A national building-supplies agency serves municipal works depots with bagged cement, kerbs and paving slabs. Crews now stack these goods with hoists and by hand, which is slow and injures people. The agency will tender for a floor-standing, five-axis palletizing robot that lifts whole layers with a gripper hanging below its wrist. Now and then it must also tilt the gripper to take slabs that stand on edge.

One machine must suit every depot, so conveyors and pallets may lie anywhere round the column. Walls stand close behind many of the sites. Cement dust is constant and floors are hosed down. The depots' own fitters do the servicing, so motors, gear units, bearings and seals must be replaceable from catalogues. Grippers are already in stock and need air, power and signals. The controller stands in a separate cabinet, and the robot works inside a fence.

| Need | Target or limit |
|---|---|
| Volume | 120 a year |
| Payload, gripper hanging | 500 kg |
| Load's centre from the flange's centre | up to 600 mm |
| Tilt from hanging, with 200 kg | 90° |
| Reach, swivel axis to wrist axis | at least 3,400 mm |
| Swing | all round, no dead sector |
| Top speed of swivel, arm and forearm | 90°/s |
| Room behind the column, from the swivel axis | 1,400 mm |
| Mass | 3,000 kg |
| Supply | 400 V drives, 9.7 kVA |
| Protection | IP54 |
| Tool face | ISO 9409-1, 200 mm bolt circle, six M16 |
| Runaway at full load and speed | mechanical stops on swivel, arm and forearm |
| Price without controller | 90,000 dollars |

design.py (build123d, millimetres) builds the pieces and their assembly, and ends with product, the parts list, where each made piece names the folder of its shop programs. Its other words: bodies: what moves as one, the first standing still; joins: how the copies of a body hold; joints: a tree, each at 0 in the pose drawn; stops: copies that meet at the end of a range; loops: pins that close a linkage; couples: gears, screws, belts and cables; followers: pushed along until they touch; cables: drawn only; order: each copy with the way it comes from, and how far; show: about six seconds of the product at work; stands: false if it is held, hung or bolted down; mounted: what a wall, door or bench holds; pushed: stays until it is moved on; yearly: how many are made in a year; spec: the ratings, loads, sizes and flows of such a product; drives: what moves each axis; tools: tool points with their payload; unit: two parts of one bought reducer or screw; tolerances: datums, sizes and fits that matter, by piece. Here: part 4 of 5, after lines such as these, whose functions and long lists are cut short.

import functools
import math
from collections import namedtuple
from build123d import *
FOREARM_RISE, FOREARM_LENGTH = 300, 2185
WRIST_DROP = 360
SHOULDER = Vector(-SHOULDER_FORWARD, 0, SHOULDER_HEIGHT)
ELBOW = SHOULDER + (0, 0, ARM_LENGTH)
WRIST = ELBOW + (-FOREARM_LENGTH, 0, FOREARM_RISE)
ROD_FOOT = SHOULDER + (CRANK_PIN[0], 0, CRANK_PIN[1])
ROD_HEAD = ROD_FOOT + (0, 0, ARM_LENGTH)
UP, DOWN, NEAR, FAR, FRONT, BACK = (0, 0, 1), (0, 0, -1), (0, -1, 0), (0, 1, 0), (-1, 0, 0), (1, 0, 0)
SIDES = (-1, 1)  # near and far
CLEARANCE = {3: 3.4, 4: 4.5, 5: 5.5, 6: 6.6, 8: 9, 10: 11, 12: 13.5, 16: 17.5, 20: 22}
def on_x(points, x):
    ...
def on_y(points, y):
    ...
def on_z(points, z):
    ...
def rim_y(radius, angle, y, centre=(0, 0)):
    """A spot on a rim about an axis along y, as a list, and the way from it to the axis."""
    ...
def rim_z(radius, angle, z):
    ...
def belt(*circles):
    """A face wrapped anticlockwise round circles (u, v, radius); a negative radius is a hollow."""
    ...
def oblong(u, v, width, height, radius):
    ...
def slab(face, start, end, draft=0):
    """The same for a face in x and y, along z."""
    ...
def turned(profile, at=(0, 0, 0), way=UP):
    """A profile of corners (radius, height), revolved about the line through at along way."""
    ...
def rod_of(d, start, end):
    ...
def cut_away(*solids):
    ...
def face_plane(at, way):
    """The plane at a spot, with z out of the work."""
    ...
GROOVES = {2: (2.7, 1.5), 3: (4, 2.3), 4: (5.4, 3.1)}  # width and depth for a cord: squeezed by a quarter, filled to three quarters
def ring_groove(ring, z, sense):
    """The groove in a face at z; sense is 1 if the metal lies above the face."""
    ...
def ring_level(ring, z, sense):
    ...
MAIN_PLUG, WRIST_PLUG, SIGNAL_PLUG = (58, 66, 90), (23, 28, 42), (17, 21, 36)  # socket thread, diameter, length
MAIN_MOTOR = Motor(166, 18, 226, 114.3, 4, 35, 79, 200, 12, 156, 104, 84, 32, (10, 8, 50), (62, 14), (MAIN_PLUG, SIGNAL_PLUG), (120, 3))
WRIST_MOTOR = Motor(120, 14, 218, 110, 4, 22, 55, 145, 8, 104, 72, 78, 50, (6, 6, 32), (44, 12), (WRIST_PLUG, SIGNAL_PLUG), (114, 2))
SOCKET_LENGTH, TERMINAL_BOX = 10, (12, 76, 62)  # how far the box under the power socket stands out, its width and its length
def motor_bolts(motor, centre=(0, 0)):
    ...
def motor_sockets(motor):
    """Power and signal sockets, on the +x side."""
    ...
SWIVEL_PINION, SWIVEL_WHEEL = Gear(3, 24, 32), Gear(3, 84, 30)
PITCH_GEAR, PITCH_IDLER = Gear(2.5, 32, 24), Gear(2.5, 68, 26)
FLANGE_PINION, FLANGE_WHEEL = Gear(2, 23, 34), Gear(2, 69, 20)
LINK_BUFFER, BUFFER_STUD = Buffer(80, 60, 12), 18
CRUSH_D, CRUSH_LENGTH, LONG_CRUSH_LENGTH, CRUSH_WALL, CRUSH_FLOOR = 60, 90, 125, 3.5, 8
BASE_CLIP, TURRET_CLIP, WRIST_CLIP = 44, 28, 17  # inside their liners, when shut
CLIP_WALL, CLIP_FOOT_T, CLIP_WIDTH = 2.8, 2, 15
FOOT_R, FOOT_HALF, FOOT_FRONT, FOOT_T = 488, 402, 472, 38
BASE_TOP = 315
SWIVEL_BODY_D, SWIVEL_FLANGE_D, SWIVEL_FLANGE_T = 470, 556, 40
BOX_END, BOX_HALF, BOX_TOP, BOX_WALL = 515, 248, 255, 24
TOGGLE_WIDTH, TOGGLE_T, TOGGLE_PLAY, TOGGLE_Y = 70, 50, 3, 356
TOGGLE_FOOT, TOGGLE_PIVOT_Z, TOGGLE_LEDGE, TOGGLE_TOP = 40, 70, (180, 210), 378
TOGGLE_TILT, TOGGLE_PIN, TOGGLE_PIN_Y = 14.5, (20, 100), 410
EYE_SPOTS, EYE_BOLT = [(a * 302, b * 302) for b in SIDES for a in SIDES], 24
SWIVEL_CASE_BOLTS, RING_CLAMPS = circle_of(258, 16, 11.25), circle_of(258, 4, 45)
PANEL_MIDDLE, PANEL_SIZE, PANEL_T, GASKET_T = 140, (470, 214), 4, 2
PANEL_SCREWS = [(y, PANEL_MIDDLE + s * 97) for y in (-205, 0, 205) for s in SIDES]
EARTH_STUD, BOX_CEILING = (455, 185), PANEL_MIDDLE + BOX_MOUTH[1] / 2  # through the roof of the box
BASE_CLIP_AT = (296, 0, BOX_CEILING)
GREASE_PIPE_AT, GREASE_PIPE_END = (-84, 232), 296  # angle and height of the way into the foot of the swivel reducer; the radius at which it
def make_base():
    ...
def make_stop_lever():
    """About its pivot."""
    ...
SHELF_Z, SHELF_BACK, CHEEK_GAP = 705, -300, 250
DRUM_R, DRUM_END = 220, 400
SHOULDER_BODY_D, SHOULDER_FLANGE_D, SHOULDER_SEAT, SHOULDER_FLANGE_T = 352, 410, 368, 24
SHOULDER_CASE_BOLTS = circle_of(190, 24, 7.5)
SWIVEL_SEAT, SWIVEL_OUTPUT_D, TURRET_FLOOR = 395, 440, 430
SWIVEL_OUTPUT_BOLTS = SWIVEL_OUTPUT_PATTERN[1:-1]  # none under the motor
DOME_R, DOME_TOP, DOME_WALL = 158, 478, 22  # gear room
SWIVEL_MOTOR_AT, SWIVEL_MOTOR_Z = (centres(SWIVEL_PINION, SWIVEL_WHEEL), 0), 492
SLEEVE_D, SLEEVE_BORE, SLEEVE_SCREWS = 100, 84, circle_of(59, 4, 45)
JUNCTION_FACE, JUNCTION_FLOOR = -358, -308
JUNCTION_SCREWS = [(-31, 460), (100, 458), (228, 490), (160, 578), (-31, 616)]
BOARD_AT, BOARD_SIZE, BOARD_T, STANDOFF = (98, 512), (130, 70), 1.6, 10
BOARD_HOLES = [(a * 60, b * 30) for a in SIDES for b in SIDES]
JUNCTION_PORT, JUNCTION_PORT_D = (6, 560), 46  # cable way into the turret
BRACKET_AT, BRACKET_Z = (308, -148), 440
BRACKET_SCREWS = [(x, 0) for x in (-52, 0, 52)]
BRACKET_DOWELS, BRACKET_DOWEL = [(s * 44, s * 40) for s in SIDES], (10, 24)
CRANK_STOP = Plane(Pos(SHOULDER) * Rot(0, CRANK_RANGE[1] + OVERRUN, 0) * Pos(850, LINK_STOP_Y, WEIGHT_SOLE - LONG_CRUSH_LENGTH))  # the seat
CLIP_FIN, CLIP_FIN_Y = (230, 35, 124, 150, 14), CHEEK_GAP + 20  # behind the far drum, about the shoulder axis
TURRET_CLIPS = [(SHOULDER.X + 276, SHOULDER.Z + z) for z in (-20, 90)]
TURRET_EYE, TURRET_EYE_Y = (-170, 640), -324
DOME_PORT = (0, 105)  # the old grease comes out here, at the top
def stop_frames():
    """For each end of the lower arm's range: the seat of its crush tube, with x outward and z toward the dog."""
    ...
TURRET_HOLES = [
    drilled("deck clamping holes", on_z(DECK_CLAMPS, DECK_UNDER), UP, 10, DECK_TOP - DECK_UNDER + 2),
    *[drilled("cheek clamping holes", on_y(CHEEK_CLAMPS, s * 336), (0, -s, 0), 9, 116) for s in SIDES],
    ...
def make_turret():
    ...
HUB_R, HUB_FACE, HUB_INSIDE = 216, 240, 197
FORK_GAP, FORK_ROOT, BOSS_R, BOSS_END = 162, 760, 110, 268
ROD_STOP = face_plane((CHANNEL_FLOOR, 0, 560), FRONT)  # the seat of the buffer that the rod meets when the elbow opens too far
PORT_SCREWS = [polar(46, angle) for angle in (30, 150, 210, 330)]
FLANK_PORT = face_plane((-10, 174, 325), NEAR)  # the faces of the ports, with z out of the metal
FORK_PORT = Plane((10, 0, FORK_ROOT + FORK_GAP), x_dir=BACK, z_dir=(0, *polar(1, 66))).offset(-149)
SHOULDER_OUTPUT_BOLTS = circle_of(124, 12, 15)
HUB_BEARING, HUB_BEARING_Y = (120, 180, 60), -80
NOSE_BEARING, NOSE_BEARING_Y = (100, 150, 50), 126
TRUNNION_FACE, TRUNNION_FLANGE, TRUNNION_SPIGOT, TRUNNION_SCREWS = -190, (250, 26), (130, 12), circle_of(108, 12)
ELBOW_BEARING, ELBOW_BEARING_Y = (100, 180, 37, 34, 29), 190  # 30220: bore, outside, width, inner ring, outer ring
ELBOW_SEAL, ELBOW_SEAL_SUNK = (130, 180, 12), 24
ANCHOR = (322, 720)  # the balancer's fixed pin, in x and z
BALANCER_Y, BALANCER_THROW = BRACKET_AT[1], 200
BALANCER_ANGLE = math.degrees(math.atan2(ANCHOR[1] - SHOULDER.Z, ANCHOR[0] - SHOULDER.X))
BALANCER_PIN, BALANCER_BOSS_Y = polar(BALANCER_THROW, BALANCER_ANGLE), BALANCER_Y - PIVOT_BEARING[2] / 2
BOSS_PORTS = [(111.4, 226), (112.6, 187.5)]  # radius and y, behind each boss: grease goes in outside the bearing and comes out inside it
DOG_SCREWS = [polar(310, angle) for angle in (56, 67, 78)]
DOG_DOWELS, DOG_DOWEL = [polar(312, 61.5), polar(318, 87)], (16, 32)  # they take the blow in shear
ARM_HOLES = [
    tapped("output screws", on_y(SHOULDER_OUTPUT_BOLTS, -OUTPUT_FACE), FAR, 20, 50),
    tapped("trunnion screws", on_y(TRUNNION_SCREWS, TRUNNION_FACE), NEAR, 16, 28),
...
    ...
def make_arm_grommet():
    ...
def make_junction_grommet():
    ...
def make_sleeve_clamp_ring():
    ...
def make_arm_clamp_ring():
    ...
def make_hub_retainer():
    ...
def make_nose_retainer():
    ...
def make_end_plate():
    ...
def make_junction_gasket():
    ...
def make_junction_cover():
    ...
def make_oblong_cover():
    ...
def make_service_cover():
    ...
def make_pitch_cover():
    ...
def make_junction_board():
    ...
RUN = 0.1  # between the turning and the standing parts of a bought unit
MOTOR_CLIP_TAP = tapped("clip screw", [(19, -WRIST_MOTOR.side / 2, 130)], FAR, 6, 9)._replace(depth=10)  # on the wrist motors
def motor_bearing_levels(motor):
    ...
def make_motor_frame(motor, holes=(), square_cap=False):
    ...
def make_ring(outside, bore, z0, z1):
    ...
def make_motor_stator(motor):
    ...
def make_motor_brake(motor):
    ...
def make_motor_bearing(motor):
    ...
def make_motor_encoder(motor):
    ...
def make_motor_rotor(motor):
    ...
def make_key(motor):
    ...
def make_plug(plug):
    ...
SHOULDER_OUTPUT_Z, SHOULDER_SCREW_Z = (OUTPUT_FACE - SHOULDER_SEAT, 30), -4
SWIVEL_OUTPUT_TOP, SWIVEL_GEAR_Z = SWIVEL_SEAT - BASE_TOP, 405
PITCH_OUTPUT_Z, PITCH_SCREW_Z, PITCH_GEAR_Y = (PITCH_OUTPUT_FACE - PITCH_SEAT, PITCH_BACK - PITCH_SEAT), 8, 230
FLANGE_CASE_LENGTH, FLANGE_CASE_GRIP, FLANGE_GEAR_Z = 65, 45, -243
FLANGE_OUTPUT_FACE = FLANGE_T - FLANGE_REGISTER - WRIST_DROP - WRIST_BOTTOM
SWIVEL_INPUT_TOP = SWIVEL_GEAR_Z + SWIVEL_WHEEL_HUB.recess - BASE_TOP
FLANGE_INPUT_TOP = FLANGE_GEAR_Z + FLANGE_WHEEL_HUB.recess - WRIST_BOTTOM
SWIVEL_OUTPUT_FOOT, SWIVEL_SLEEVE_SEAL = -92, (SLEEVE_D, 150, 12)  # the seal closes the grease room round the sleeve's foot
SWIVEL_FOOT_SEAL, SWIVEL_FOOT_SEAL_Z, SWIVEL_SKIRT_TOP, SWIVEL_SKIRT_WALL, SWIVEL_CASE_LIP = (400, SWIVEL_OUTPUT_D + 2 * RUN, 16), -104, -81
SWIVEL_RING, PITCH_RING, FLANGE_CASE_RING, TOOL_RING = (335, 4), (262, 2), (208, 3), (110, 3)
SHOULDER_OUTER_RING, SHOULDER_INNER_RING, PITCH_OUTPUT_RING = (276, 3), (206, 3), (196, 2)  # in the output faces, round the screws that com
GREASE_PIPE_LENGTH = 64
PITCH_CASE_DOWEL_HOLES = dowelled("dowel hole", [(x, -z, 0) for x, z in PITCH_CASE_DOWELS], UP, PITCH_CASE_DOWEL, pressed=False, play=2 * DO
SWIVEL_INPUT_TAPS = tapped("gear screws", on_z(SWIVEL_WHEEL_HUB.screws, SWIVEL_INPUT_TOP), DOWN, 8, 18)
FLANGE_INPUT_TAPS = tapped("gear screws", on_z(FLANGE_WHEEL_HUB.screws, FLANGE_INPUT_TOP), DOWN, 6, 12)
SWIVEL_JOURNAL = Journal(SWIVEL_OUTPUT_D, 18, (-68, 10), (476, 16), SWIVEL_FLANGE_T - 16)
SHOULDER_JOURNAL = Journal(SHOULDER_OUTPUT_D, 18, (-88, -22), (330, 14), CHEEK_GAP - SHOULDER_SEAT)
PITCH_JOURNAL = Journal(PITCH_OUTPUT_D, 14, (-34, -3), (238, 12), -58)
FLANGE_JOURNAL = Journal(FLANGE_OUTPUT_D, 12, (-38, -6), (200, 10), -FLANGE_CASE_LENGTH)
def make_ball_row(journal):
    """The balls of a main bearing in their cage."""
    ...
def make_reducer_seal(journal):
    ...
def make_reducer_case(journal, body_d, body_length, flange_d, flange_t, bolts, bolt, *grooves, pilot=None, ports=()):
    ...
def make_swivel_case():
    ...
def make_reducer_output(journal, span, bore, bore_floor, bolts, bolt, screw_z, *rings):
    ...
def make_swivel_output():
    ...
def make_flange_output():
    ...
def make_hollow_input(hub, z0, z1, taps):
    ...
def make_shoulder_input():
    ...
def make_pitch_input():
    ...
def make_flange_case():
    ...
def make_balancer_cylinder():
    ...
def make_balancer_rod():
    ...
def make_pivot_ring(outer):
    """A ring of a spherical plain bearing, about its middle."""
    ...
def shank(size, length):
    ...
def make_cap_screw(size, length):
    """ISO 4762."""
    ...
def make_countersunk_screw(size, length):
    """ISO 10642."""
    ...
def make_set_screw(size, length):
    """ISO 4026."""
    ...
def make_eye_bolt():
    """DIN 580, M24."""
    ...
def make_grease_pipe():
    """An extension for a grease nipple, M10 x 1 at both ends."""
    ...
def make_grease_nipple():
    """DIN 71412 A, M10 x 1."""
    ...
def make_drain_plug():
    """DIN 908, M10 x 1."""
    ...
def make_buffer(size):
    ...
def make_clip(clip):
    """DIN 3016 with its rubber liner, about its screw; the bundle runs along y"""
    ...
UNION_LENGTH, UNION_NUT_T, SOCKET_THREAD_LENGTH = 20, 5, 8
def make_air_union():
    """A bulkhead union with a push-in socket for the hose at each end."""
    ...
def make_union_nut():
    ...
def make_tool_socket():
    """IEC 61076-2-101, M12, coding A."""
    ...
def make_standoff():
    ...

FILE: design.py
def make_base_connector(contact, rows):
    wide, long = CONNECTOR_CUTOUT
    with BuildPart() as connector:
        with BuildSketch():
            RectangleRounded(wide + 8, long + 28, 4)
            with Locations(*CONNECTOR_SCREWS):
                Circle(CLEARANCE[4] / 2, mode=Mode.SUBTRACT)
        extrude(amount=5)
        add([slab(oblong(0, 0, wide + 7, long + 8, 5), 5, 29), slab(oblong(0, 0, wide - 2, long - 4, 3), -20, 0), *[rod_of(8, (-wide / 2 - 9, v, 18), (wide / 2 + 9, v, 18)) for v in (-32, 32)]])
        cut_away(slab(oblong(0, 0, wide - 1, long - 2, 3), 14, 30), *[rod_of(contact, (u, v, 4), (u, v, 15)) for u in (-8, 8) for v in range(-42, 43, 84 // (rows - 1))])
    return connector.part


def make_earth_screw():
    """ISO 4017, M8 x 40, threaded to the head."""
    with BuildPart() as screw:
        with BuildSketch():
            RegularPolygon(6.5, 6, major_radius=False)
        extrude(amount=5.3)
        add(turned([*shank(8, 40), (4, 0), (0, 0)]))
    return screw.part


def make_hex_nut():
    """ISO 4032, M8."""
    with BuildPart() as nut:
        with BuildSketch():
            RegularPolygon(6.5, 6, major_radius=False)
            Circle(4, mode=Mode.SUBTRACT)
        extrude(amount=6.8)
    return nut.part


LUG_T, LUG_LENGTH, LOCK_WASHER_T = 1.2, 22, 0.8


def make_lock_washer():
    """DIN 6798 A 8.4, pressed flat."""
    with BuildPart() as washer:
        with BuildSketch():
            Circle(15 / 2)
            Circle(8.4 / 2, mode=Mode.SUBTRACT)
            with PolarLocations(15 / 2, 14):
                Rectangle(3, 0.6, mode=Mode.SUBTRACT)
        extrude(amount=LOCK_WASHER_T)
    return washer.part


def make_earth_lug():
    """DIN 46234, 8 for 6 mm2."""
    with BuildPart() as lug:
        with BuildSketch():
            add(belt((0, 0, 7), (13, 0, 3)))
            Circle(8.4 / 2, mode=Mode.SUBTRACT)
        extrude(amount=LUG_T, dir=UP)
        add(rod_of(6, (12, 0, 3.4), (LUG_LENGTH, 0, 3.4)))
    return lug.part


def make_dowel(size):
    """ISO 2338."""
    r, length = size[0] / 2, size[1]
    with BuildPart() as dowel:
        add(turned([(0, 0), (r - 0.3, 0), (r, 1), (r, length - 1), (r - 0.3, length), (0, length)]))
    return dowel.part


def make_circlip():
    with BuildPart() as clip:
        with BuildSketch():
            Circle(15)
            Circle(CIRCLIP[0] / 2, mode=Mode.SUBTRACT)
            with Locations((14, 0)):
                Rectangle(8, 3, mode=Mode.SUBTRACT)
        extrude(amount=CIRCLIP[1])
    return clip.part


def make_o_ring(bore, cord):
    with BuildPart() as ring:
        Torus((bore + cord) / 2, cord / 2)
    return ring.part


def make_pitch_cover_ring():
    path = belt(*PITCH_COVER_GROOVE).outer_wire()
    with BuildPart() as ring:
        with BuildSketch(Plane(path @ 0, z_dir=path % 0)):
            Circle(PITCH_COVER_CORD / 2)
        sweep(path=path)
    return ring.part


LIP_PRELOAD, SEAL_PRESS = 0.12, 0.4  # the free lip's grip on the shaft, as a share of the width; press allowance on the outside, ISO 6194


def make_shaft_seal(shaft, outside, width):
    """DIN 3760 A in its free state, with its air side on z = 0."""
    r, room = shaft / 2, (outside + SEAL_PRESS - shaft) / 2
    case = [(r + a * room, b * width) for a, b in ((0.93, 0), (1, 0.1), (1, 0.9), (0.93, 1), (0.76, 1), (0.72, 0.95), (0.72, 0.28))]
    lip = [(r + a * width, b * width) for a, b in ((0.3, 0.28), (0.25, 0.42), (0.36, 0.6), (0.32, 0.88), (0.17, 0.95), (-LIP_PRELOAD, 0.72), (0.14, 0.28), (0.16, 0))]
    with BuildPart() as seal:
        add(turned(case + lip))
    return seal.part


def make_ball_ring(bearing, outer, groove=0):
    """A ring of a sealed bearing; the outer one takes in the seals and the balls or rollers, which may run in a groove of the inner one."""
    bore, outside, width = bearing
    split = bore + 0.39 * (outside - bore)
    with BuildPart() as ring:
        add(make_ring(outside, split + RUN, 0, width) if outer else make_ring(split, bore, 0, width))
        if groove:
            with Locations((0, 0, width / 2)):
                Torus(split / 2 + groove, 2 * groove + RUN * (not outer), mode=Mode.ADD if outer else Mode.SUBTRACT)
    return ring.part


def raceway(bearing, z):
    """The radius of a taper roller bearing's outer raceway."""
    bore, outside, *_ = bearing
    return (bore + 0.62 * (outside - bore)) / 2 + z * math.tan(math.radians(15))


def make_taper_cup(bearing):
    _, outside, _, _, width = bearing
    with BuildPart() as cup:
        add(turned([(raceway(bearing, 0), 0), (outside / 2, 0, 1.5), (outside / 2, width), (raceway(bearing, width), width)]))
    return cup.part


def make_taper_cone(bearing, count=18):
    bore, outside, total, width, _ = bearing
    roller, low, high = 0.22 * (outside - bore), total - 0.85 * width, total - 0.2 * width
    axis = lambda z: raceway(bearing, z) - (roller / 2 + 0.03) / math.cos(math.radians(15))
    track = lambda z: axis(z) - 0.48 * roller
    with BuildPart() as cone:
        add(turned([(bore / 2, total - width), (track(low) + 1.5, total - width), (track(low) + 1.5, low - 1), (track(low), low - 1), (track(high), high + 1), (track(high) + 0.35 * roller, high + 1), (track(high) + 0.35 * roller, total), (bore / 2, total, 1.5)]))
        add([Rot(0, 0, 360 * k / count) * rod_of(roller, (axis(low), 0, low), (axis(high), 0, high)) for k in range(count)])
    return cone.part


# ---------------------------------------------------------------- Where the pieces go
def place(origin, at, way, turn=0):
    """On a link with that origin, at a spot of a face, with z out of the face."""
    return Pos(origin) * face_plane(at, way).location * Rot(0, 0, turn)


def places(origin, spots, way):
    return [place(origin, spot, way) for spot in spots]


def point(location, *local):
    return (location * Pos(*local)).position


def axis_of(location):
    return point(location, 0, 0, 1) - location.position


def on_rim(origin, spots, way):
    return place(origin, spots[0], way)


def meshed(location, gear, other, gap):
    """The location, turned about its z by less than a pitch, so that a tooth (or a gap) of the gear points at the other."""
    seen = (location.inverse() * other).position
    return location * Rot(0, 0, (math.degrees(math.atan2(seen.Y, seen.X)) + gap * 180 / gear.teeth) % (360 / gear.teeth))


ORIGIN = Vector(0, 0, 0)
SWIVEL_REDUCER = Pos(0, 0, BASE_TOP)
SHOULDER_REDUCERS = [place(SHOULDER, (0, s * SHOULDER_SEAT, 0), (0, -s, 0)) for s in SIDES]
PITCH_REDUCER = place(WRIST, (0, PITCH_SEAT, 0), NEAR)
FLANGE_REDUCER = Pos(WRIST + (0, 0, WRIST_BOTTOM))
CAPS = [place(SHOULDER, (0, s * (DRUM_END + CAP_RELIEF), 0), (0, -s, 0)) for s in SIDES]
MAIN_MOTORS = [Pos(*SWIVEL_MOTOR_AT, SWIVEL_MOTOR_Z) * Rot(0, 0, 180), *[cap * Pos(0, 0, CAP_PAD) for cap in CAPS]]
WRIST_MOTORS = [place(WRIST, (PITCH_MOTOR_X, PITCH_MOTOR_Y, 0), FAR), place(WRIST, (*FLANGE_MOTOR_AT, FLANGE_MOTOR_Z), DOWN)]
PITCH_COVER = place(WRIST, (0, CASE_Y[1], 0), NEAR)
IDLER = place(WRIST, (PITCH_MOTOR_X / 2, IDLER_Y, 0), NEAR)
SWIVEL_INPUT = meshed(SWIVEL_REDUCER, SWIVEL_WHEEL, MAIN_MOTORS[0], gap=False)
FLANGE_INPUT = meshed(FLANGE_REDUCER, FLANGE_WHEEL, WRIST_MOTORS[1], gap=False)
PITCH_INPUT = meshed(PITCH_REDUCER, PITCH_GEAR, IDLER, gap=True)
MAIN_ROTORS = [meshed(MAIN_MOTORS[0], SWIVEL_PINION, SWIVEL_REDUCER, gap=True), *MAIN_MOTORS[1:]]
WRIST_ROTORS = [meshed(WRIST_MOTORS[0], PITCH_GEAR, IDLER, gap=True), meshed(WRIST_MOTORS[1], FLANGE_PINION, FLANGE_REDUCER, gap=True)]
SWIVEL_PINION_PLACE = MAIN_ROTORS[0] * Pos(0, 0, SWIVEL_GEAR_Z - 1 - SWIVEL_MOTOR_Z)
PITCH_GEARS = [WRIST_ROTORS[0] * Pos(0, 0, PITCH_MOTOR_Y - PITCH_GEAR_Y), PITCH_INPUT * Pos(0, 0, PITCH_GEAR_Y - PITCH_SEAT) * Rot(180, 0, 0)]
FLANGE_PINION_PLACE = WRIST_ROTORS[1] * Pos(0, 0, FLANGE_GEAR_Z - 1 - FLANGE_MOTOR_Z)
SWIVEL_WHEEL_PLACE = SWIVEL_INPUT * Pos(0, 0, SWIVEL_GEAR_Z - BASE_TOP)
FLANGE_WHEEL_PLACE = FLANGE_INPUT * Pos(0, 0, FLANGE_GEAR_Z - WRIST_BOTTOM)
WRIST_KEYS = [*[rotor * Pos(0, 0, -WRIST_MOTOR.shaft_length) for rotor in WRIST_ROTORS], PITCH_GEARS[1] * Pos(0, 0, 4)]
TOOL_FACE = Pos(WRIST + (0, 0, -WRIST_DROP))
BRACKET = Pos(*BRACKET_AT, BRACKET_Z)
BALANCER = Pos(ANCHOR[0], BALANCER_Y, ANCHOR[1]) * Rot(0, 180 - BALANCER_ANGLE, 0)
DOG = place(SHOULDER, (0, -HUB_FACE, 0), FAR, -DOG_TURN)
PANEL = place(ORIGIN, (BOX_END + GASKET_T, 0, PANEL_MIDDLE), FRONT)
EARTH_LUG = place(ORIGIN, (*EARTH_STUD, BOX_CEILING), UP, 90)
JUNCTION_COVER = place(ORIGIN, (0, JUNCTION_FACE - GASKET_T, 0), FAR)
BOARD = place(ORIGIN, (BOARD_AT[0], JUNCTION_FLOOR - STANDOFF, BOARD_AT[1]), FAR)
OBLONG_COVERS = [place(WRIST, (x, s * PAD_FACE, 0), (0, -s, 0)) for s in SIDES for x in PAD_X]
SERVICE_COVER = OBLONG_COVERS.pop(2)
AIR_UNIONS = [PANEL * Pos(AIR_INLET_Y, 0, PANEL_T), SERVICE_COVER * Pos(*SERVICE_AIR, PAD_COVER_T)]
TOOL_SOCKET = SERVICE_COVER * Pos(*SERVICE_SOCKET, PAD_COVER_T)
PIVOTS = [place(ORIGIN, (ANCHOR[0], BALANCER_Y, ANCHOR[1]), NEAR), place(SHOULDER, (BALANCER_PIN[0], BALANCER_Y, BALANCER_PIN[1]), NEAR)]
ANCHOR_PIN_PLACE = PIVOTS[0] * Rot(180, 0, 0) * Pos(0, 0, ANCHOR_PIN_END)  # its head lies away from the crank
ANCHOR_BUSH_PLACE = PIVOTS[0] * Pos(0, 0, PIVOT_HALF)
BALANCER_PIN_PLACE = PIVOTS[1] * Pos(0, 0, PIVOT_HALF - STUB_HEAD)
LINK_BUFFERS = [Pos(SHOULDER) * frame.location for frame in (ROD_STOP, ARM_STOP)]
SLEEVE_MOUTH = Pos(0, 0, DOME_TOP - 2 + SLEEVE_COLLAR[1])
CLIPS = [place(ORIGIN, BASE_CLIP_AT, UP, 90), *places(ORIGIN, on_y(TURRET_CLIPS, CLIP_FIN_Y), NEAR), *[motor * Pos(MOTOR_CLIP_TAP.spots[0]) * Rot(90, 0, 0) for motor in WRIST_MOTORS]]
ELBOW_ENDS = [place(ELBOW, (0, 0, 0), (0, -s, 0)) for s in SIDES]
ROD_EYES = [place(at, (0, 0, 0), (0, -s, 0)) for at in (ROD_FOOT, ROD_HEAD) for s in SIDES]
ROD_PINS = [Pos(at + (0, ROD_PIN_END, 0)) * Rot(-90, 0, 0) * Rot(0, 0, 180) for at in (ROD_FOOT, ROD_HEAD)]
JUNCTION_GROMMET = place(ORIGIN, (JUNCTION_PORT[0], -CHEEK_GAP - 6, JUNCTION_PORT[1]), FAR)
ARM_PORT_FACES = [Pos(origin) * port.location for origin, port in ((SHOULDER, FORK_PORT), (ELBOW, ELBOW_PORT), (SHOULDER, FLANK_PORT))]

ARM_GROMMETS = [ARM_PORT_FACES[0], *[face * Pos(0, 0, GROMMET_T) * Rot(180, 0, 0) for face in ARM_PORT_FACES[1:]]]  # with z along the harness, toward the wrist
TRUNNION_PLACE, HUB, NOSE = [place(SHOULDER, (0, y, 0), NEAR) for y in (TRUNNION_FACE, HUB_BEARING_Y, NOSE_BEARING_Y)]
RETAINERS = [HUB * Rot(180, 0, 0), NOSE * Pos(0, 0, NOSE_BEARING[2])]
TOGGLE = Pos(0, TOGGLE_Y, TOGGLE_PIVOT_Z) * Rot(0, TOGGLE_TILT, 0)
CRUSH_TUBES = [frame.location for frame in (*stop_frames(), CRANK_STOP)]
GREASE_PIPE = on_rim(ORIGIN, *rim_z(GREASE_PIPE_END - GREASE_PIPE_LENGTH, *GREASE_PIPE_AT))
PIVOT_NIPPLES, PIVOT_OUTLETS = [[*[on_rim(ELBOW, *rim_y(r, 0, s * y)) for s in SIDES], *[on_rim(at, *rim_y(EYE_R, angle, 0)) for at in (ROD_FOOT, ROD_HEAD)]] for (r, y), angle in zip(BOSS_PORTS, EYE_PORTS)]


def lifted(locations, z):
    return [location * Pos(0, 0, z) for location in locations]


def stacked(locations, levels):
    return [location * Pos(0, 0, z) for location in locations for z in levels]


def spotted(locations, points, z):
    return [location * Pos(u, v, z) for location in locations for u, v in points]


def dowel_places(origin, *groups):
    return [place(origin, spot, holes.way) * Pos(0, 0, -holes.depth) for holes in groups for spot in holes.spots]


def among(groups, name):
    return [holes for holes in groups if holes.name == name]


def plug_places(index):
    return [at * Pos(motor_sockets(motor)[index]) * Rot(0, 90, 0) * Pos(0, 0, 2) for motors, motor in ((MAIN_MOTORS, MAIN_MOTOR), (WRIST_MOTORS, WRIST_MOTOR)) for at in motors]


def set_screw_place(gear, hub, length):
    return gear * place(ORIGIN, (0, hub.motor.shaft / 2 + length, hub.screw_z), NEAR)


def at_each(locations, piece):
    return [location * piece for location in locations]


if __name__ == "__main__":
    assembly = Compound(children=[
        make_base(),  # Base-1
        TOGGLE * make_stop_lever(),  # Stop lever-1
        place(ORIGIN, (0, TOGGLE_PIN_Y - TOGGLE_PIN[1], TOGGLE_PIVOT_Z), NEAR) * make_stop_lever_pin(),  # Stop lever pin-1
        *at_each([*[place(ORIGIN, (x, y, FOOT_T), DOWN) for x, y in EYE_SPOTS], place(ORIGIN, (TURRET_EYE[0], TURRET_EYE_Y, TURRET_EYE[1]), FAR, 90)], make_eye_bolt()),  # Eye bolt
        PANEL * Pos(0, 0, -GASKET_T) * make_panel_gasket(),  # Panel gasket-1
        PANEL * make_connector_panel(),  # Connector panel-1
        *at_each(places(ORIGIN, on_x(PANEL_SCREWS, BOX_END + GASKET_T + PANEL_T), FRONT), make_cap_screw(6, 16)),  # Panel screw
        *at_each(spotted([PANEL], [(y, 0) for y in CONNECTOR_Y[:2]], PANEL_T), make_base_connector(9, 3)),  # Main connector
        *at_each(spotted([PANEL], [(y, 0) for y in CONNECTOR_Y[2:]], PANEL_T), make_base_connector(4, 7)),  # Base connector
        *at_each(AIR_UNIONS, make_air_union()),  # Air union
        *at_each([union * Pos(0, 0, -wall - UNION_NUT_T) for union, wall in zip(AIR_UNIONS, (PANEL_T, PAD_COVER_T))], make_union_nut()),  # Union nut
        *at_each(spotted([PANEL], [(y + u, v) for y in CONNECTOR_Y for u, v in CONNECTOR_SCREWS], PANEL_T + 5), make_cap_screw(4, 10)),  # Connector screw
        Pos(*EARTH_STUD, BOX_TOP) * make_earth_screw(),  # Earth screw-1
        EARTH_LUG * make_earth_lug(),  # Earth lug-1
        EARTH_LUG * Pos(0, 0, LUG_T) * make_lock_washer(),  # Earth washer-1
        EARTH_LUG * Pos(0, 0, LUG_T + LOCK_WASHER_T) * make_hex_nut(),  # Earth nut-1
        SWIVEL_REDUCER * make_swivel_case(),  # Swivel reducer case-1
        GREASE_PIPE * make_grease_pipe(),  # Grease pipe-1
        SWIVEL_REDUCER * make_swivel_output(),  # Swivel reducer output-1
        SWIVEL_REDUCER * Pos(0, 0, ring_level(SWIVEL_RING, SWIVEL_OUTPUT_TOP, -1)) * make_o_ring(*SWIVEL_RING),  # Swivel ring-1
        SWIVEL_REDUCER * Pos(0, 0, SWIVEL_OUTPUT_FOOT) * make_shaft_seal(*SWIVEL_SLEEVE_SEAL),  # Swivel sleeve seal-1
        SWIVEL_INPUT * make_hollow_input(SWIVEL_WHEEL_HUB, -70, SWIVEL_INPUT_TOP, SWIVEL_INPUT_TAPS),  # Swivel reducer input-1
        *at_each(stacked([SWIVEL_REDUCER], SWIVEL_JOURNAL.rows), make_ball_row(SWIVEL_JOURNAL)),  # Swivel main bearing
        *at_each([SWIVEL_REDUCER * Pos(0, 0, SWIVEL_FLANGE_T) * Rot(180, 0, 0)], make_reducer_seal(SWIVEL_JOURNAL)),  # Swivel reducer seal
        SWIVEL_REDUCER * Pos(0, 0, SWIVEL_FOOT_SEAL_Z) * make_shaft_seal(*SWIVEL_FOOT_SEAL),  # Swivel foot seal-1
        *at_each(spotted([SWIVEL_REDUCER], SWIVEL_CASE_BOLTS, SWIVEL_FLANGE_T), make_cap_screw(16, 65)),  # Swivel case screw
        SWIVEL_WHEEL_PLACE * make_swivel_wheel(),  # Swivel wheel-1
        *at_each(spotted([SWIVEL_WHEEL_PLACE], SWIVEL_WHEEL_HUB.screws, SWIVEL_WHEEL.width), make_cap_screw(8, 40)),  # Swivel wheel screw
        make_turret(),  # Turret-1
        *at_each(places(ORIGIN, on_z(SWIVEL_OUTPUT_BOLTS, TURRET_FLOOR), DOWN), make_cap_screw(20, 65)),  # Turret screw
        Pos(0, 0, DOME_TOP - 2 - SLEEVE_LENGTH) * make_swivel_sleeve(),  # Swivel sleeve-1
        SLEEVE_MOUTH * Pos(0, 0, SLEEVE_RING_Z - SLEEVE_TOP) * make_o_ring(*SLEEVE_RING),  # Sleeve ring-1
        SLEEVE_MOUTH * make_sleeve_clamp_ring(),  # Sleeve clamp ring-1
        *at_each(spotted([SLEEVE_MOUTH], SLEEVE_SCREWS, CLAMP_RING_T), make_cap_screw(6, 25)),  # Sleeve screw
        *at_each(MAIN_MOTORS, make_motor_frame(MAIN_MOTOR)),  # Main motor frame
        *at_each(MAIN_MOTORS, make_motor_stator(MAIN_MOTOR)),  # Main motor stator
        *at_each(MAIN_MOTORS, make_motor_brake(MAIN_MOTOR)),  # Main motor brake
        *at_each(MAIN_MOTORS, make_motor_encoder(MAIN_MOTOR)),  # Main motor encoder
        *at_each(stacked(MAIN_MOTORS, motor_bearing_levels(MAIN_MOTOR)), make_motor_bearing(MAIN_MOTOR)),  # Main motor bearing
        *at_each(MAIN_ROTORS, make_motor_rotor(MAIN_MOTOR)),  # Main motor rotor
        *at_each(lifted(MAIN_ROTORS, -MAIN_MOTOR.shaft_length), make_key(MAIN_MOTOR)),  # Main key
        *at_each(lifted(MAIN_MOTORS, ring_level(MAIN_MOTOR.ring, 0, 1)), make_o_ring(*MAIN_MOTOR.ring)),  # Main motor ring
        *at_each(spotted(MAIN_MOTORS, motor_bolts(MAIN_MOTOR), MAIN_MOTOR.flange), make_cap_screw(12, 35)),  # Main motor screw
        SWIVEL_PINION_PLACE * make_swivel_pinion(),  # Swivel pinion-1
        set_screw_place(SWIVEL_PINION_PLACE, SWIVEL_PINION_HUB, 12) * make_set_screw(8, 12),  # Swivel set screw-1
        *at_each(CRUSH_TUBES[:2], make_crush_tube()),  # Crush tube
        CRUSH_TUBES[2] * make_long_crush_tube(),  # Long crush tube-1
        *at_each(lifted(CRUSH_TUBES, CRUSH_FLOOR), make_cap_screw(20, 35)),  # Crush tube screw
        *at_each(LINK_BUFFERS, make_buffer(LINK_BUFFER)),  # Link buffer
        *at_each(dowel_places(ORIGIN, *among(TURRET_HOLES, "bracket dowels")), make_dowel(BRACKET_DOWEL)),  # Bracket dowel
        BRACKET * make_balancer_bracket(),  # Balancer bracket-1
        *at_each(spotted([BRACKET], BRACKET_SCREWS, BRACKET_FOOT_T), make_cap_screw(20, 65)),  # Bracket screw
        BALANCER * make_balancer_cylinder(),  # Balancer cylinder-1
        BALANCER * make_balancer_rod(),  # Balancer rod-1
        *at_each(PIVOTS, make_pivot_ring(outer=True)),  # Balancer bearing outer
        *at_each(PIVOTS, make_pivot_ring(outer=False)),  # Balancer bearing inner
        ANCHOR_PIN_PLACE * make_anchor_pin(),  # Anchor pin-1
        *at_each(spotted([ANCHOR_PIN_PLACE], ANCHOR_SCREWS, ANCHOR_PIN_LENGTH + ANCHOR_HEAD[1]), make_cap_screw(6, 20)),  # Anchor screw
        ANCHOR_BUSH_PLACE * make_anchor_bush(),  # Anchor bush-1
        ANCHOR_BUSH_PLACE * Pos(0, 0, ANCHOR_BUSH_LENGTH - ANCHOR_BUSH_SEAT) * make_cap_screw(12, 35),  # Anchor draw screw-1
        BALANCER_PIN_PLACE * make_balancer_pin(),  # Balancer pin-1
        BALANCER_PIN_PLACE * Pos(0, 0, STUB_LENGTH) * make_cap_screw(16, 100),  # Balancer pin screw-1
        *at_each(spotted([BOARD], BOARD_HOLES, -STANDOFF), make_standoff()),  # Standoff
        BOARD * make_junction_board(),  # Junction board-1
        *at_each(spotted([BOARD], BOARD_HOLES, BOARD_T), make_cap_screw(4, 6)),  # Board screw
        JUNCTION_COVER * Pos(0, 0, -GASKET_T) * make_junction_gasket(),  # Junction gasket-1
        JUNCTION_COVER * make_junction_cover(),  # Junction cover-1
        *at_each(spotted([JUNCTION_COVER], JUNCTION_SCREWS, COVER_T), make_cap_screw(6, 16)),  # Junction screw
        *at_each(SHOULDER_REDUCERS, make_reducer_case(SHOULDER_JOURNAL, SHOULDER_BODY_D, SHOULDER_SEAT - CHEEK_GAP, SHOULDER_FLANGE_D - 2, SHOULDER_FLANGE_T, SHOULDER_CASE_BOLTS, 12, pilot=CAP_REGISTER)),  # Shoulder reducer case
        *at_each(SHOULDER_REDUCERS, make_reducer_output(SHOULDER_JOURNAL, SHOULDER_OUTPUT_Z, 70, -60 - RUN, SHOULDER_OUTPUT_BOLTS, 20, SHOULDER_SCREW_Z, SHOULDER_OUTER_RING, SHOULDER_INNER_RING)),  # Shoulder reducer output
        *at_each(lifted(SHOULDER_REDUCERS, ring_level(SHOULDER_OUTER_RING, SHOULDER_OUTPUT_Z[0], 1)), make_o_ring(*SHOULDER_OUTER_RING)),  # Shoulder outer ring
        *at_each(lifted(SHOULDER_REDUCERS, ring_level(SHOULDER_INNER_RING, SHOULDER_OUTPUT_Z[0], 1)), make_o_ring(*SHOULDER_INNER_RING)),  # Shoulder inner ring
        *at_each(SHOULDER_REDUCERS, make_shoulder_input()),  # Shoulder reducer input
        *at_each(stacked(SHOULDER_REDUCERS, SHOULDER_JOURNAL.rows), make_ball_row(SHOULDER_JOURNAL)),  # Shoulder main bearing
        *at_each(lifted(SHOULDER_REDUCERS, SHOULDER_JOURNAL.seal_z), make_reducer_seal(SHOULDER_JOURNAL)),  # Shoulder reducer seal
        *at_each(spotted(SHOULDER_REDUCERS, SHOULDER_OUTPUT_BOLTS, SHOULDER_SCREW_Z), make_cap_screw(20, 160)),  # Shoulder output screw
        *at_each(lifted(CAPS, ring_level(CAP_RING, -CAP_SPIGOT, 1)), make_o_ring(*CAP_RING)),  # Cap ring
        *at_each(CAPS, make_shoulder_cap()),  # Shoulder cap
        *at_each(spotted(CAPS, SHOULDER_CASE_BOLTS, CAP_SCREW_SEAT), make_cap_screw(12, 65)),  # Shoulder case screw
        Pos(SHOULDER) * make_lower_arm(),  # Lower arm-1
        DOG * make_stop_dog(),  # Stop dog-1
        *at_each(places(SHOULDER, on_y(DOG_SCREWS, -HUB_FACE - DOG_PLATE_T), FAR), make_cap_screw(20, 40)),  # Dog screw
        DOG * Pos(*DOG_BLOCK_SPOT, DOG_BLOCK_GRIP) * make_cap_screw(20, 75),  # Dog block screw-1
        *at_each(dowel_places(SHOULDER, *among(ARM_HOLES, "dog dowels")), make_dowel(DOG_DOWEL)),  # Dog dowel
        TRUNNION_PLACE * make_trunnion(),  # Trunnion-1
        *at_each(spotted([TRUNNION_PLACE], TRUNNION_SCREWS, TRUNNION_FLANGE[1]), make_cap_screw(16, 50)),  # Trunnion screw
        HUB * make_ball_ring(HUB_BEARING, outer=True),  # Hub bearing outer-1
        HUB * make_ball_ring(HUB_BEARING, outer=False),  # Hub bearing inner-1
        HUB * Pos(0, 0, HUB_BEARING[2]) * make_hub_spacer(),  # Hub spacer-1
        NOSE * make_ball_ring(NOSE_BEARING, outer=True),  # Nose bearing outer-1
        NOSE * make_ball_ring(NOSE_BEARING, outer=False),  # Nose bearing inner-1
        RETAINERS[0] * make_hub_retainer(),  # Hub retainer-1
        RETAINERS[1] * make_nose_retainer(),  # Nose retainer-1
        *at_each([*spotted(RETAINERS[:1], HUB_RETAINER[2], RETAINER_T), *spotted(RETAINERS[1:], NOSE_RETAINER[2], RETAINER_T)], make_cap_screw(6, 16)),  # Retainer screw
        RETAINERS[1] * make_end_plate(),  # End plate-1
        *at_each(spotted(RETAINERS[1:], END_PLATE_SCREWS, END_PLATE[1]), make_cap_screw(12, 35)),  # End plate screw
        Pos(SHOULDER) * make_crank(),  # Crank-1
        *at_each(dowel_places(SHOULDER, *among(CRANK_HOLES, "weight dowels")), make_dowel(WEIGHT_DOWEL)),  # Weight dowel
        Pos(SHOULDER) * make_near_weight(),  # Near weight-1
        *at_each(places(SHOULDER, on_y(NEAR_WEIGHT_SCREWS, -CHEEK_IN), NEAR), make_cap_screw(20, 65)),  # Near weight screw
        Pos(SHOULDER) * make_far_weight(),  # Far weight-1
        *at_each(places(SHOULDER, on_y(FAR_WEIGHT_SCREWS, FAR_WEIGHT_SEAT), NEAR), make_cap_screw(20, 200)),  # Far weight screw
        Pos(ROD_FOOT) * make_link_rod(),  # Link rod-1
        *at_each(lifted(ROD_EYES, ROD_BEARING_Y), make_taper_cup(ROD_BEARING)),  # Rod bearing cup
        *at_each(lifted(ROD_EYES, ROD_BEARING_Y), make_taper_cone(ROD_BEARING)),  # Rod bearing cone
        *at_each([eye * Pos(0, 0, EYE_HALF - 1) * Rot(180, 0, 0) for eye in ROD_EYES], make_shaft_seal(*ROD_SEAL)),  # Rod seal
        *at_each(lifted(ROD_EYES[::2], -CONE_GAP / 2), make_cone_spacer()),  # Cone spacer
        *at_each(ROD_PINS, make_rod_pin()),  # Rod pin
        *at_each(spotted(ROD_PINS, PIN_SCREWS, ROD_PIN_LENGTH + PIN_HEAD[1]), make_cap_screw(8, 25)),  # Rod pin screw
        *at_each(lifted(ROD_EYES[::2], CONE_BACK), make_pin_bush()),  # Pin bush
        *at_each(lifted(ROD_EYES[::2], CHEEK_OUT - BUSH_SEAT), make_cap_screw(16, 40)),  # Draw screw
        Pos(ELBOW) * make_elbow_housing(),  # Elbow housing-1
        *at_each(lifted(ELBOW_ENDS, ELBOW_HUB_FACE), make_elbow_spacer()),  # Elbow spacer
        *at_each(lifted(ELBOW_ENDS, ELBOW_BEARING_Y - 18), make_shaft_seal(*INNER_SEAL)),  # Elbow inner seal
        *at_each(lifted(ELBOW_ENDS, ELBOW_BEARING_Y), make_taper_cup(ELBOW_BEARING)),  # Elbow bearing cup
        *at_each(lifted(ELBOW_ENDS, ELBOW_BEARING_Y), make_taper_cone(ELBOW_BEARING)),  # Elbow bearing cone
        *at_each(lifted(ELBOW_ENDS, ELBOW_PIN_FOOT), make_elbow_pin()),  # Elbow pin
        *at_each(spotted(ELBOW_ENDS, ELBOW_PIN_SCREWS, ELBOW_PIN_FOOT + ELBOW_PIN_GRIP), make_cap_screw(12, 120)),  # Elbow pin screw
        *at_each([end * Pos(0, 0, BOSS_END - ELBOW_SEAL_SUNK) * Rot(180, 0, 0) for end in ELBOW_ENDS], make_shaft_seal(*ELBOW_SEAL)),  # Elbow seal
        Pos(WRIST) * make_forearm(),  # Forearm-1
        *at_each(places(ELBOW + (0, 0, FOREARM_RISE), on_x(ROOT_BOLTS, ROOT_FACE + COLLAR_LENGTH), FRONT), make_cap_screw(16, 150)),  # Forearm screw
        *at_each(dowel_places(ELBOW, *among(ELBOW_HOLES, "forearm dowel")), make_dowel(ROOT_DOWEL)),  # Root dowel
        *at_each(OBLONG_COVERS, make_oblong_cover()),  # Oblong cover
        SERVICE_COVER * make_service_cover(),  # Service cover-1
        TOOL_SOCKET * make_tool_socket(),  # Tool socket-1
        *at_each(spotted([*OBLONG_COVERS, SERVICE_COVER], PAD_SCREWS, PAD_COVER_T), make_countersunk_screw(5, 14)),  # Oblong cover screw
        PITCH_REDUCER * make_reducer_case(PITCH_JOURNAL, PITCH_BODY_D, -PITCH_JOURNAL.seal_z, PITCH_FLANGE_D, PITCH_OUTPUT_Z[1], PITCH_CASE_BOLTS, 10, ring_groove(PITCH_RING, 0, 1), ports=[PITCH_CASE_DOWEL_HOLES]),  # Pitch reducer case-1
        PITCH_REDUCER * Pos(0, 0, ring_level(PITCH_RING, 0, 1)) * make_o_ring(*PITCH_RING),  # Pitch case ring-1
        PITCH_REDUCER * make_reducer_output(PITCH_JOURNAL, PITCH_OUTPUT_Z, 40, -40 - RUN, PITCH_OUTPUT_BOLTS, 12, PITCH_SCREW_Z, PITCH_OUTPUT_RING),  # Pitch reducer output-1
        PITCH_REDUCER * Pos(0, 0, ring_level(PITCH_OUTPUT_RING, PITCH_OUTPUT_Z[0], 1)) * make_o_ring(*PITCH_OUTPUT_RING),  # Pitch output ring-1
        PITCH_INPUT * make_pitch_input(),  # Pitch reducer input-1
        *at_each(stacked([PITCH_REDUCER], PITCH_JOURNAL.rows), make_ball_row(PITCH_JOURNAL)),  # Pitch main bearing

        *at_each(lifted([PITCH_REDUCER], PITCH_JOURNAL.seal_z), make_reducer_seal(PITCH_JOURNAL)),  # Pitch reducer seal
        *at_each(spotted([PITCH_REDUCER], PITCH_CASE_BOLTS, PITCH_OUTPUT_Z[1]), make_cap_screw(10, 50)),  # Pitch case screw
        *at_each(dowel_places(WRIST, *among(FOREARM_HOLES, "reducer dowel")), make_dowel(PITCH_CASE_DOWEL)),  # Pitch case dowel
        *at_each(spotted([PITCH_REDUCER], PITCH_OUTPUT_BOLTS, PITCH_SCREW_Z), make_cap_screw(12, 100)),  # Pitch output screw
        *at_each(WRIST_MOTORS[:1], make_motor_frame(WRIST_MOTOR, [MOTOR_CLIP_TAP], square_cap=True)),  # Pitch motor frame
        *at_each(WRIST_MOTORS[1:], make_motor_frame(WRIST_MOTOR, [MOTOR_CLIP_TAP])),  # Flange motor frame
        *at_each(WRIST_MOTORS, make_motor_stator(WRIST_MOTOR)),  # Wrist motor stator
        *at_each(WRIST_MOTORS, make_motor_brake(WRIST_MOTOR)),  # Wrist motor brake
        *at_each(WRIST_MOTORS, make_motor_encoder(WRIST_MOTOR)),  # Wrist motor encoder
        *at_each(stacked(WRIST_MOTORS, motor_bearing_levels(WRIST_MOTOR)), make_motor_bearing(WRIST_MOTOR)),  # Wrist motor bearing
        *at_each(WRIST_ROTORS, make_motor_rotor(WRIST_MOTOR)),  # Wrist motor rotor
        *at_each(WRIST_KEYS, make_key(WRIST_MOTOR)),  # Wrist key
        *at_each(lifted(WRIST_MOTORS, ring_level(WRIST_MOTOR.ring, 0, 1)), make_o_ring(*WRIST_MOTOR.ring)),  # Wrist motor ring
        *at_each(spotted(WRIST_MOTORS, motor_bolts(WRIST_MOTOR), WRIST_MOTOR.flange), make_cap_screw(8, 30)),  # Wrist motor screw
        *at_each(PITCH_GEARS, make_pitch_gear()),  # Pitch gear
        *at_each([set_screw_place(gear, PITCH_GEAR_HUB, 10) for gear in PITCH_GEARS], make_set_screw(6, 10)),  # Pitch set screw
        IDLER * make_pitch_idler(),  # Pitch idler-1
        *at_each([IDLER, IDLER * Pos(0, 0, IDLER_BEARING[2])], make_ball_ring(IDLER_BEARING, outer=True)),  # Idler bearing outer
        *at_each([IDLER, IDLER * Pos(0, 0, IDLER_BEARING[2])], make_ball_ring(IDLER_BEARING, outer=False)),  # Idler bearing inner
        IDLER * Pos(0, 0, -IDLER_NOSE) * make_idler_pin(),  # Idler pin-1
        IDLER * Pos(0, 0, -CIRCLIP[1]) * make_circlip(),  # Circlip-1
        PITCH_COVER * make_pitch_cover(),  # Pitch cover-1
        PITCH_COVER * Pos(0, 0, GROOVES[PITCH_COVER_CORD][1] / 2) * make_pitch_cover_ring(),  # Pitch cover ring-1
        *at_each(places(WRIST, on_y(PITCH_DOWELS, CASE_Y[1] - DOWEL[2]), NEAR), make_dowel(DOWEL)),  # Cover dowel
        PITCH_COVER * Pos(PITCH_MOTOR_X / 2, 0, PITCH_COVER_T) * make_cap_screw(10, 25),  # Idler screw-1
        *at_each(spotted([PITCH_COVER], PITCH_COVER_SCREWS, PITCH_COVER_T), make_cap_screw(6, 30)),  # Pitch cover screw
        Pos(WRIST) * make_wrist_body(),  # Wrist body-1
        Pos(WRIST + (0, 0, GEAR_ROOF + SLEEVE_SEAL[2] + 1)) * Rot(180, 0, 0) * make_shaft_seal(*SLEEVE_SEAL),  # Sleeve seal-1
        FLANGE_REDUCER * make_flange_case(),  # Flange reducer case-1
        FLANGE_REDUCER * make_flange_output(),  # Flange reducer output-1
        FLANGE_REDUCER * Pos(0, 0, ring_level(FLANGE_CASE_RING, 0, -1)) * make_o_ring(*FLANGE_CASE_RING),  # Flange case ring-1
        FLANGE_REDUCER * Pos(0, 0, ring_level(TOOL_RING, FLANGE_OUTPUT_FACE, 1)) * make_o_ring(*TOOL_RING),  # Tool flange ring-1
        FLANGE_INPUT * make_hollow_input(FLANGE_WHEEL_HUB, -50, FLANGE_INPUT_TOP, FLANGE_INPUT_TAPS),  # Flange reducer input-1
        *at_each(stacked([FLANGE_REDUCER], FLANGE_JOURNAL.rows), make_ball_row(FLANGE_JOURNAL)),  # Flange main bearing
        *at_each(lifted([FLANGE_REDUCER], FLANGE_JOURNAL.seal_z), make_reducer_seal(FLANGE_JOURNAL)),  # Flange reducer seal
        *at_each(places(WRIST, on_z(FLANGE_CASE_BOLTS, WRIST_BOTTOM - FLANGE_CASE_GRIP), UP), make_cap_screw(10, 60)),  # Flange case screw
        FLANGE_WHEEL_PLACE * make_flange_wheel(),  # Flange wheel-1
        *at_each(spotted([FLANGE_WHEEL_PLACE], FLANGE_WHEEL_HUB.screws, FLANGE_WHEEL.width), make_cap_screw(6, 25)),  # Flange wheel screw
        FLANGE_PINION_PLACE * make_flange_pinion(),  # Flange pinion-1
        FLANGE_PINION_PLACE * Pos(0, 0, FLANGE_PINION.width) * make_ball_ring(PINION_BEARING, outer=True, groove=2),  # Pinion bearing outer-1
        FLANGE_PINION_PLACE * Pos(0, 0, FLANGE_PINION.width) * make_ball_ring(PINION_BEARING, outer=False, groove=2),  # Pinion bearing inner-1
        TOOL_FACE * make_tool_flange(),  # Tool flange-1
        *at_each(dowel_places(TOOL_FACE.position, *among(TOOL_FLANGE.holes, "output dowel")), make_dowel(FLANGE_DOWEL)),  # Flange dowel
        *at_each(places(TOOL_FACE.position, on_z(FLANGE_OUTPUT_BOLTS, FLANGE_SCREW_SEAT), UP), make_cap_screw(10, 30)),  # Tool flange screw
        TOOL_FACE * Pos(0, 0, FLANGE_RECESS[1]) * make_tool_sleeve(),  # Tool sleeve-1
        SLEEVE_MOUTH * Pos(0, 0, -SLEEVE_RECESS[1]) * make_sleeve_grommet(),  # Sleeve grommet-1
        JUNCTION_GROMMET * make_junction_grommet(),  # Junction grommet-1
        *at_each(ARM_GROMMETS, make_arm_grommet()),  # Arm grommet
        *at_each(lifted(ARM_PORT_FACES, GROMMET_T - GROMMET_SQUEEZE), make_arm_clamp_ring()),  # Arm clamp ring
        *at_each(spotted(ARM_PORT_FACES, PORT_SCREWS, GROMMET_T - GROMMET_SQUEEZE + CLAMP_RING_T), make_cap_screw(6, 20)),  # Clamp ring screw
        CLIPS[0] * make_clip(BASE_CLIP),  # Base clip-1
        *at_each(CLIPS[1:3], make_clip(TURRET_CLIP)),  # Turret clip
        *at_each(CLIPS[3:], make_clip(WRIST_CLIP)),  # Wrist clip
        *at_each(lifted(CLIPS, CLIP_FOOT_T), make_cap_screw(6, 10)),  # Clip screw
        *at_each(plug_places(0)[:3], make_plug(MAIN_PLUG)),  # Main power plug
        *at_each(plug_places(0)[3:], make_plug(WRIST_PLUG)),  # Wrist power plug
        *at_each(plug_places(1), make_plug(SIGNAL_PLUG)),  # Signal plug
        *at_each([GREASE_PIPE * Pos(0, 0, GREASE_PIPE_LENGTH), *spotted(CAPS, CAP_PORTS[:1], CAP_FACE + 6), *spotted([PITCH_COVER], PITCH_PORTS[:1], PITCH_COVER_T), *spotted([Pos(WRIST)], FLOOR_PORTS[:1], PORT_FACE), *PIVOT_NIPPLES], make_grease_nipple()),  # Grease nipple
        *at_each([*spotted(CAPS, CAP_PORTS[1:], CAP_FACE + 6), *spotted([PITCH_COVER], PITCH_PORTS[1:], PITCH_COVER_T), *spotted([Pos(WRIST)], FLOOR_PORTS[1:], PORT_FACE), Pos(*DOME_PORT, DOME_TOP), *PIVOT_OUTLETS], make_drain_plug()),  # Drain plug
    ])


# ---------------------------------------------------------------- The product
def named(piece, *numbers):
    return [f"{piece}-{n}" for n in numbers]


def run_of(piece, last, first=1):
    return named(piece, *range(first, last + 1))


def ones(*pieces):
    return [f"{piece}-1" for piece in pieces]


def made(name, material, finish):
    return {name: {"folder": name.lower().replace(" ", "_"), "material": material, "finish": finish}}


def unit(sold_as, material, finish, **parts):
    return {name.replace("_", " "): {"bought": sold_as, "material": material, "finish": finish, "grams": grams} for name, grams in parts.items()}


def male(d, pitch, length, start=0):
    return [{"male": True, "d": d, "pitch": pitch, "from": [0, 0, -start], "to": [0, 0, -start - length]}]


def female(holes):
    return [{"male": False, "d": holes.thread, "pitch": holes.pitch, "from": list(spot), "to": list(Vector(spot) + Vector(holes.way) * holes.thread_depth)} for spot in holes.spots]


def socket_threads(motor):
    return [{"male": True, "d": plug[0], "pitch": 1, "from": list(at), "to": list(Vector(at) + (SOCKET_LENGTH, 0, 0))} for at, plug in zip(motor_sockets(motor), motor.plugs)]


WHITE, BLACK, IRON, RUBBER, GEAR_STEEL, PIN_STEEL = "white paint", "black paint", "ductile iron", "rubber NBR", "case-hardening steel 16MnCr5", "alloy steel 42CrMo4"
MAIN_SERVO = "AC servo motor 400 V, 48 N m rated at 1500 rpm (7.5 kW) and up to 4500 rpm for the seconds of a move, 125 N m peak, with 24 V brake of 80 N m, shaft seal, thermal protector and absolute encoder"
WRIST_SERVO = "AC servo motor 400 V 4 kW, 25.5 N m rated at 1500 rpm, 55 N m peak, up to 4000 rpm, with 24 V brake of 35 N m, shaft seal, thermal protector and absolute encoder"
SWIVEL_UNIT = "hollow cycloidal reducer 57 to 1, 7000 N m, with seals and main bearings for a tilting moment of 44 kN m"
SHOULDER_UNIT = "cycloidal reducer 292 to 1, 8000 N m at a steady 15 rpm, 11000 N m at a cycle's mean of 5 rpm, 21000 N m peak, with seals and main bearings for a tilting moment of 15 kN m"
PITCH_UNIT = "cycloidal reducer 185 to 1, 3600 N m, with main bearings and seals"
FLANGE_UNIT = "hollow cycloidal reducer 31.5 to 1, 1800 N m, with main bearings and seals"
GAS_SPRING = "traction gas spring with eyes 28/100, double-walled, stroke 314, 24 to 32 kN"  # charged through its valve after fitting; its pull, which takes up to 5.8 kN m off axis 2, is in no list
# Cap screws are of class 12.9 and are set with threadlocker, which also seals their threads; in the aluminium forearm they go in two diameters deep or more, and are tightened as class 8.8.
SCREWS = {"Dog block screw": "M20x75", "Panel screw": "M6x16", "Connector screw": "M4x10", "Swivel case screw": "M16x65", "Swivel wheel screw": "M8x40", "Turret screw": "M20x65", "Sleeve screw": "M6x25", "Main motor screw": "M12x35",
          "Bracket screw": "M20x65", "Board screw": "M4x6", "Junction screw": "M6x16", "Shoulder output screw": "M20x160", "Shoulder case screw": "M12x65", "Dog screw": "M20x40", "Near weight screw": "M20x65",
          "Far weight screw": "M20x200", "Rod pin screw": "M8x25", "Draw screw": "M16x40", "Elbow pin screw": "M12x120", "Forearm screw": "M16x150", "Pitch case screw": "M10x50", "Pitch output screw": "M12x100",
          "Wrist motor screw": "M8x30", "Idler screw": "M10x25", "Pitch cover screw": "M6x30", "Flange case screw": "M10x60", "Flange wheel screw": "M6x25", "Tool flange screw": "M10x30",
          "Anchor screw": "M6x20", "Anchor draw screw": "M12x35", "Balancer pin screw": "M16x100", "Clamp ring screw": "M6x20", "Clip screw": "M6x10",
          "Trunnion screw": "M16x50", "Retainer screw": "M6x16", "End plate screw": "M12x35", "Crush tube screw": "M20x35"}
DOWELS = {"Cover dowel": DOWEL[:2], "Bracket dowel": BRACKET_DOWEL, "Weight dowel": WEIGHT_DOWEL, "Root dowel": ROOT_DOWEL, "Flange dowel": FLANGE_DOWEL, "Dog dowel": DOG_DOWEL, "Pitch case dowel": PITCH_CASE_DOWEL}
RINGS = {"Cap ring": CAP_RING, "Swivel ring": SWIVEL_RING, "Main motor ring": MAIN_MOTOR.ring, "Wrist motor ring": WRIST_MOTOR.ring, "Pitch case ring": PITCH_RING, "Flange case ring": FLANGE_CASE_RING, "Tool flange ring": TOOL_RING,
         "Shoulder outer ring": SHOULDER_OUTER_RING, "Shoulder inner ring": SHOULDER_INNER_RING, "Pitch output ring": PITCH_OUTPUT_RING, "Sleeve ring": SLEEVE_RING}
PIECES = {
    **made("Base", IRON, WHITE), **made("Turret", IRON, WHITE), **made("Shoulder cap", IRON, WHITE), **made("Lower arm", IRON, WHITE), **made("Crank", IRON, WHITE), **made("Link rod", IRON, WHITE),
    **made("Elbow housing", IRON, WHITE), **made("Wrist body", IRON, WHITE), **made("Balancer bracket", IRON, WHITE), **made("Forearm", "aluminium A356", WHITE),
    **made("Near weight", "cast steel", WHITE), **made("Far weight", "cast steel", WHITE), **made("Stop dog", IRON, WHITE),
    **made("Panel gasket", RUBBER, "black rubber"), **made("Junction gasket", RUBBER, "black rubber"), **made("Sleeve grommet", RUBBER, "black rubber"), **made("Arm grommet", RUBBER, "black rubber"), **made("Junction grommet", RUBBER, "black rubber"),
    **made("Connector panel", "mild steel S235", WHITE), **made("Junction cover", "steel DC01", BLACK), **made("Oblong cover", "aluminium 5052-H32", WHITE), **made("Pitch cover", "aluminium 6061-T6", WHITE),
    **made("Elbow pin", PIN_STEEL, WHITE), **made("Elbow spacer", PIN_STEEL, "steel"), **made("Cone spacer", PIN_STEEL, "steel"), **made("Rod pin", PIN_STEEL, WHITE), **made("Pin bush", PIN_STEEL, WHITE), **made("Idler pin", PIN_STEEL, "steel"),
    **made("Swivel sleeve", "aluminium 6061-T6", "aluminium"), **made("Tool sleeve", "steel C45", "blackened steel"), **made("Tool flange", "steel C45", "blackened steel"),
    **made("Swivel pinion", GEAR_STEEL, "steel"), **made("Swivel wheel", GEAR_STEEL, "steel"), **made("Pitch gear", GEAR_STEEL, "steel"), **made("Pitch idler", GEAR_STEEL, "steel"),
    **made("Flange pinion", GEAR_STEEL, "steel"), **made("Flange wheel", GEAR_STEEL, "steel"), **made("Junction board", "FR4", "green plastic"),
    **made("Balancer pin", PIN_STEEL, "steel"), **made("Anchor pin", PIN_STEEL, WHITE), **made("Anchor bush", PIN_STEEL, WHITE),
    **made("Sleeve clamp ring", "steel DC01", WHITE), **made("Arm clamp ring", "steel DC01", WHITE), **made("Service cover", "aluminium 5052-H32", WHITE),
    **made("Trunnion", PIN_STEEL, "steel"), **made("Hub spacer", "steel C45", "steel"), **made("Hub retainer", "mild steel S235", "zinc steel"), **made("Nose retainer", "mild steel S235", "zinc steel"),
    **made("End plate", "mild steel S235", "zinc steel"), **made("Crush tube", "mild steel S235", WHITE), **made("Long crush tube", "mild steel S235", WHITE), **made("Stop lever", "structural steel S355", WHITE), **made("Stop lever pin", PIN_STEEL, "steel"),
    **unit(MAIN_SERVO, "aluminium", BLACK, Main_motor_frame=8000), **unit(MAIN_SERVO, "copper", "copper", Main_motor_stator=12500),
    **unit(MAIN_SERVO, "steel", "steel", Main_motor_rotor=7500, Main_motor_brake=3200, Main_motor_bearing=155), **unit(MAIN_SERVO, "PC", "black plastic", Main_motor_encoder=200),
    **unit(WRIST_SERVO, "aluminium", WHITE, Pitch_motor_frame=4200), **unit(WRIST_SERVO, "aluminium", BLACK, Flange_motor_frame=4200), **unit(WRIST_SERVO, "copper", "copper", Wrist_motor_stator=6200),
    **unit(WRIST_SERVO, "steel", "steel", Wrist_motor_rotor=3600, Wrist_motor_brake=1600, Wrist_motor_bearing=75), **unit(WRIST_SERVO, "PC", "black plastic", Wrist_motor_encoder=200),
    **unit(SWIVEL_UNIT, "steel", "blackened steel", Swivel_reducer_case=48600, Swivel_reducer_output=147000, Swivel_reducer_input=10000),
    **unit(SHOULDER_UNIT, "steel", "steel", Shoulder_reducer_case=33000, Shoulder_reducer_output=75000, Shoulder_reducer_input=3000),
    **unit(PITCH_UNIT, "steel", "steel", Pitch_reducer_case=12500, Pitch_reducer_output=25500, Pitch_reducer_input=700),
    **unit(FLANGE_UNIT, "steel", WHITE, Flange_reducer_case=17500), **unit(FLANGE_UNIT, "steel", "steel", Flange_reducer_output=10200, Flange_reducer_input=2300),
    **unit(SWIVEL_UNIT, "bearing steel 100Cr6", "ground steel", Swivel_main_bearing=950), **unit(SWIVEL_UNIT, RUBBER, "black rubber", Swivel_reducer_seal=700, Swivel_foot_seal=700),
    **unit(SHOULDER_UNIT, "bearing steel 100Cr6", "ground steel", Shoulder_main_bearing=630), **unit(SHOULDER_UNIT, RUBBER, "black rubber", Shoulder_reducer_seal=360),
    **unit(PITCH_UNIT, "bearing steel 100Cr6", "ground steel", Pitch_main_bearing=280), **unit(PITCH_UNIT, RUBBER, "black rubber", Pitch_reducer_seal=180),
    **unit(FLANGE_UNIT, "bearing steel 100Cr6", "ground steel", Flange_main_bearing=170), **unit(FLANGE_UNIT, RUBBER, "black rubber", Flange_reducer_seal=120),
    **unit(GAS_SPRING, "steel", BLACK, Balancer_cylinder=10500), **unit(GAS_SPRING, "steel", "chrome", Balancer_rod=2750),
    **unit("spherical plain bearing GE 40 UK-2RS, sealed and maintenance-free, 40 x 62 x 28", "bearing steel 100Cr6", "ground steel", Balancer_bearing_outer=170, Balancer_bearing_inner=140),
    **unit("taper roller bearing 30220, 100 x 180 x 37", "bearing steel 100Cr6", "ground steel", Elbow_bearing_cup=1250, Elbow_bearing_cone=2450),
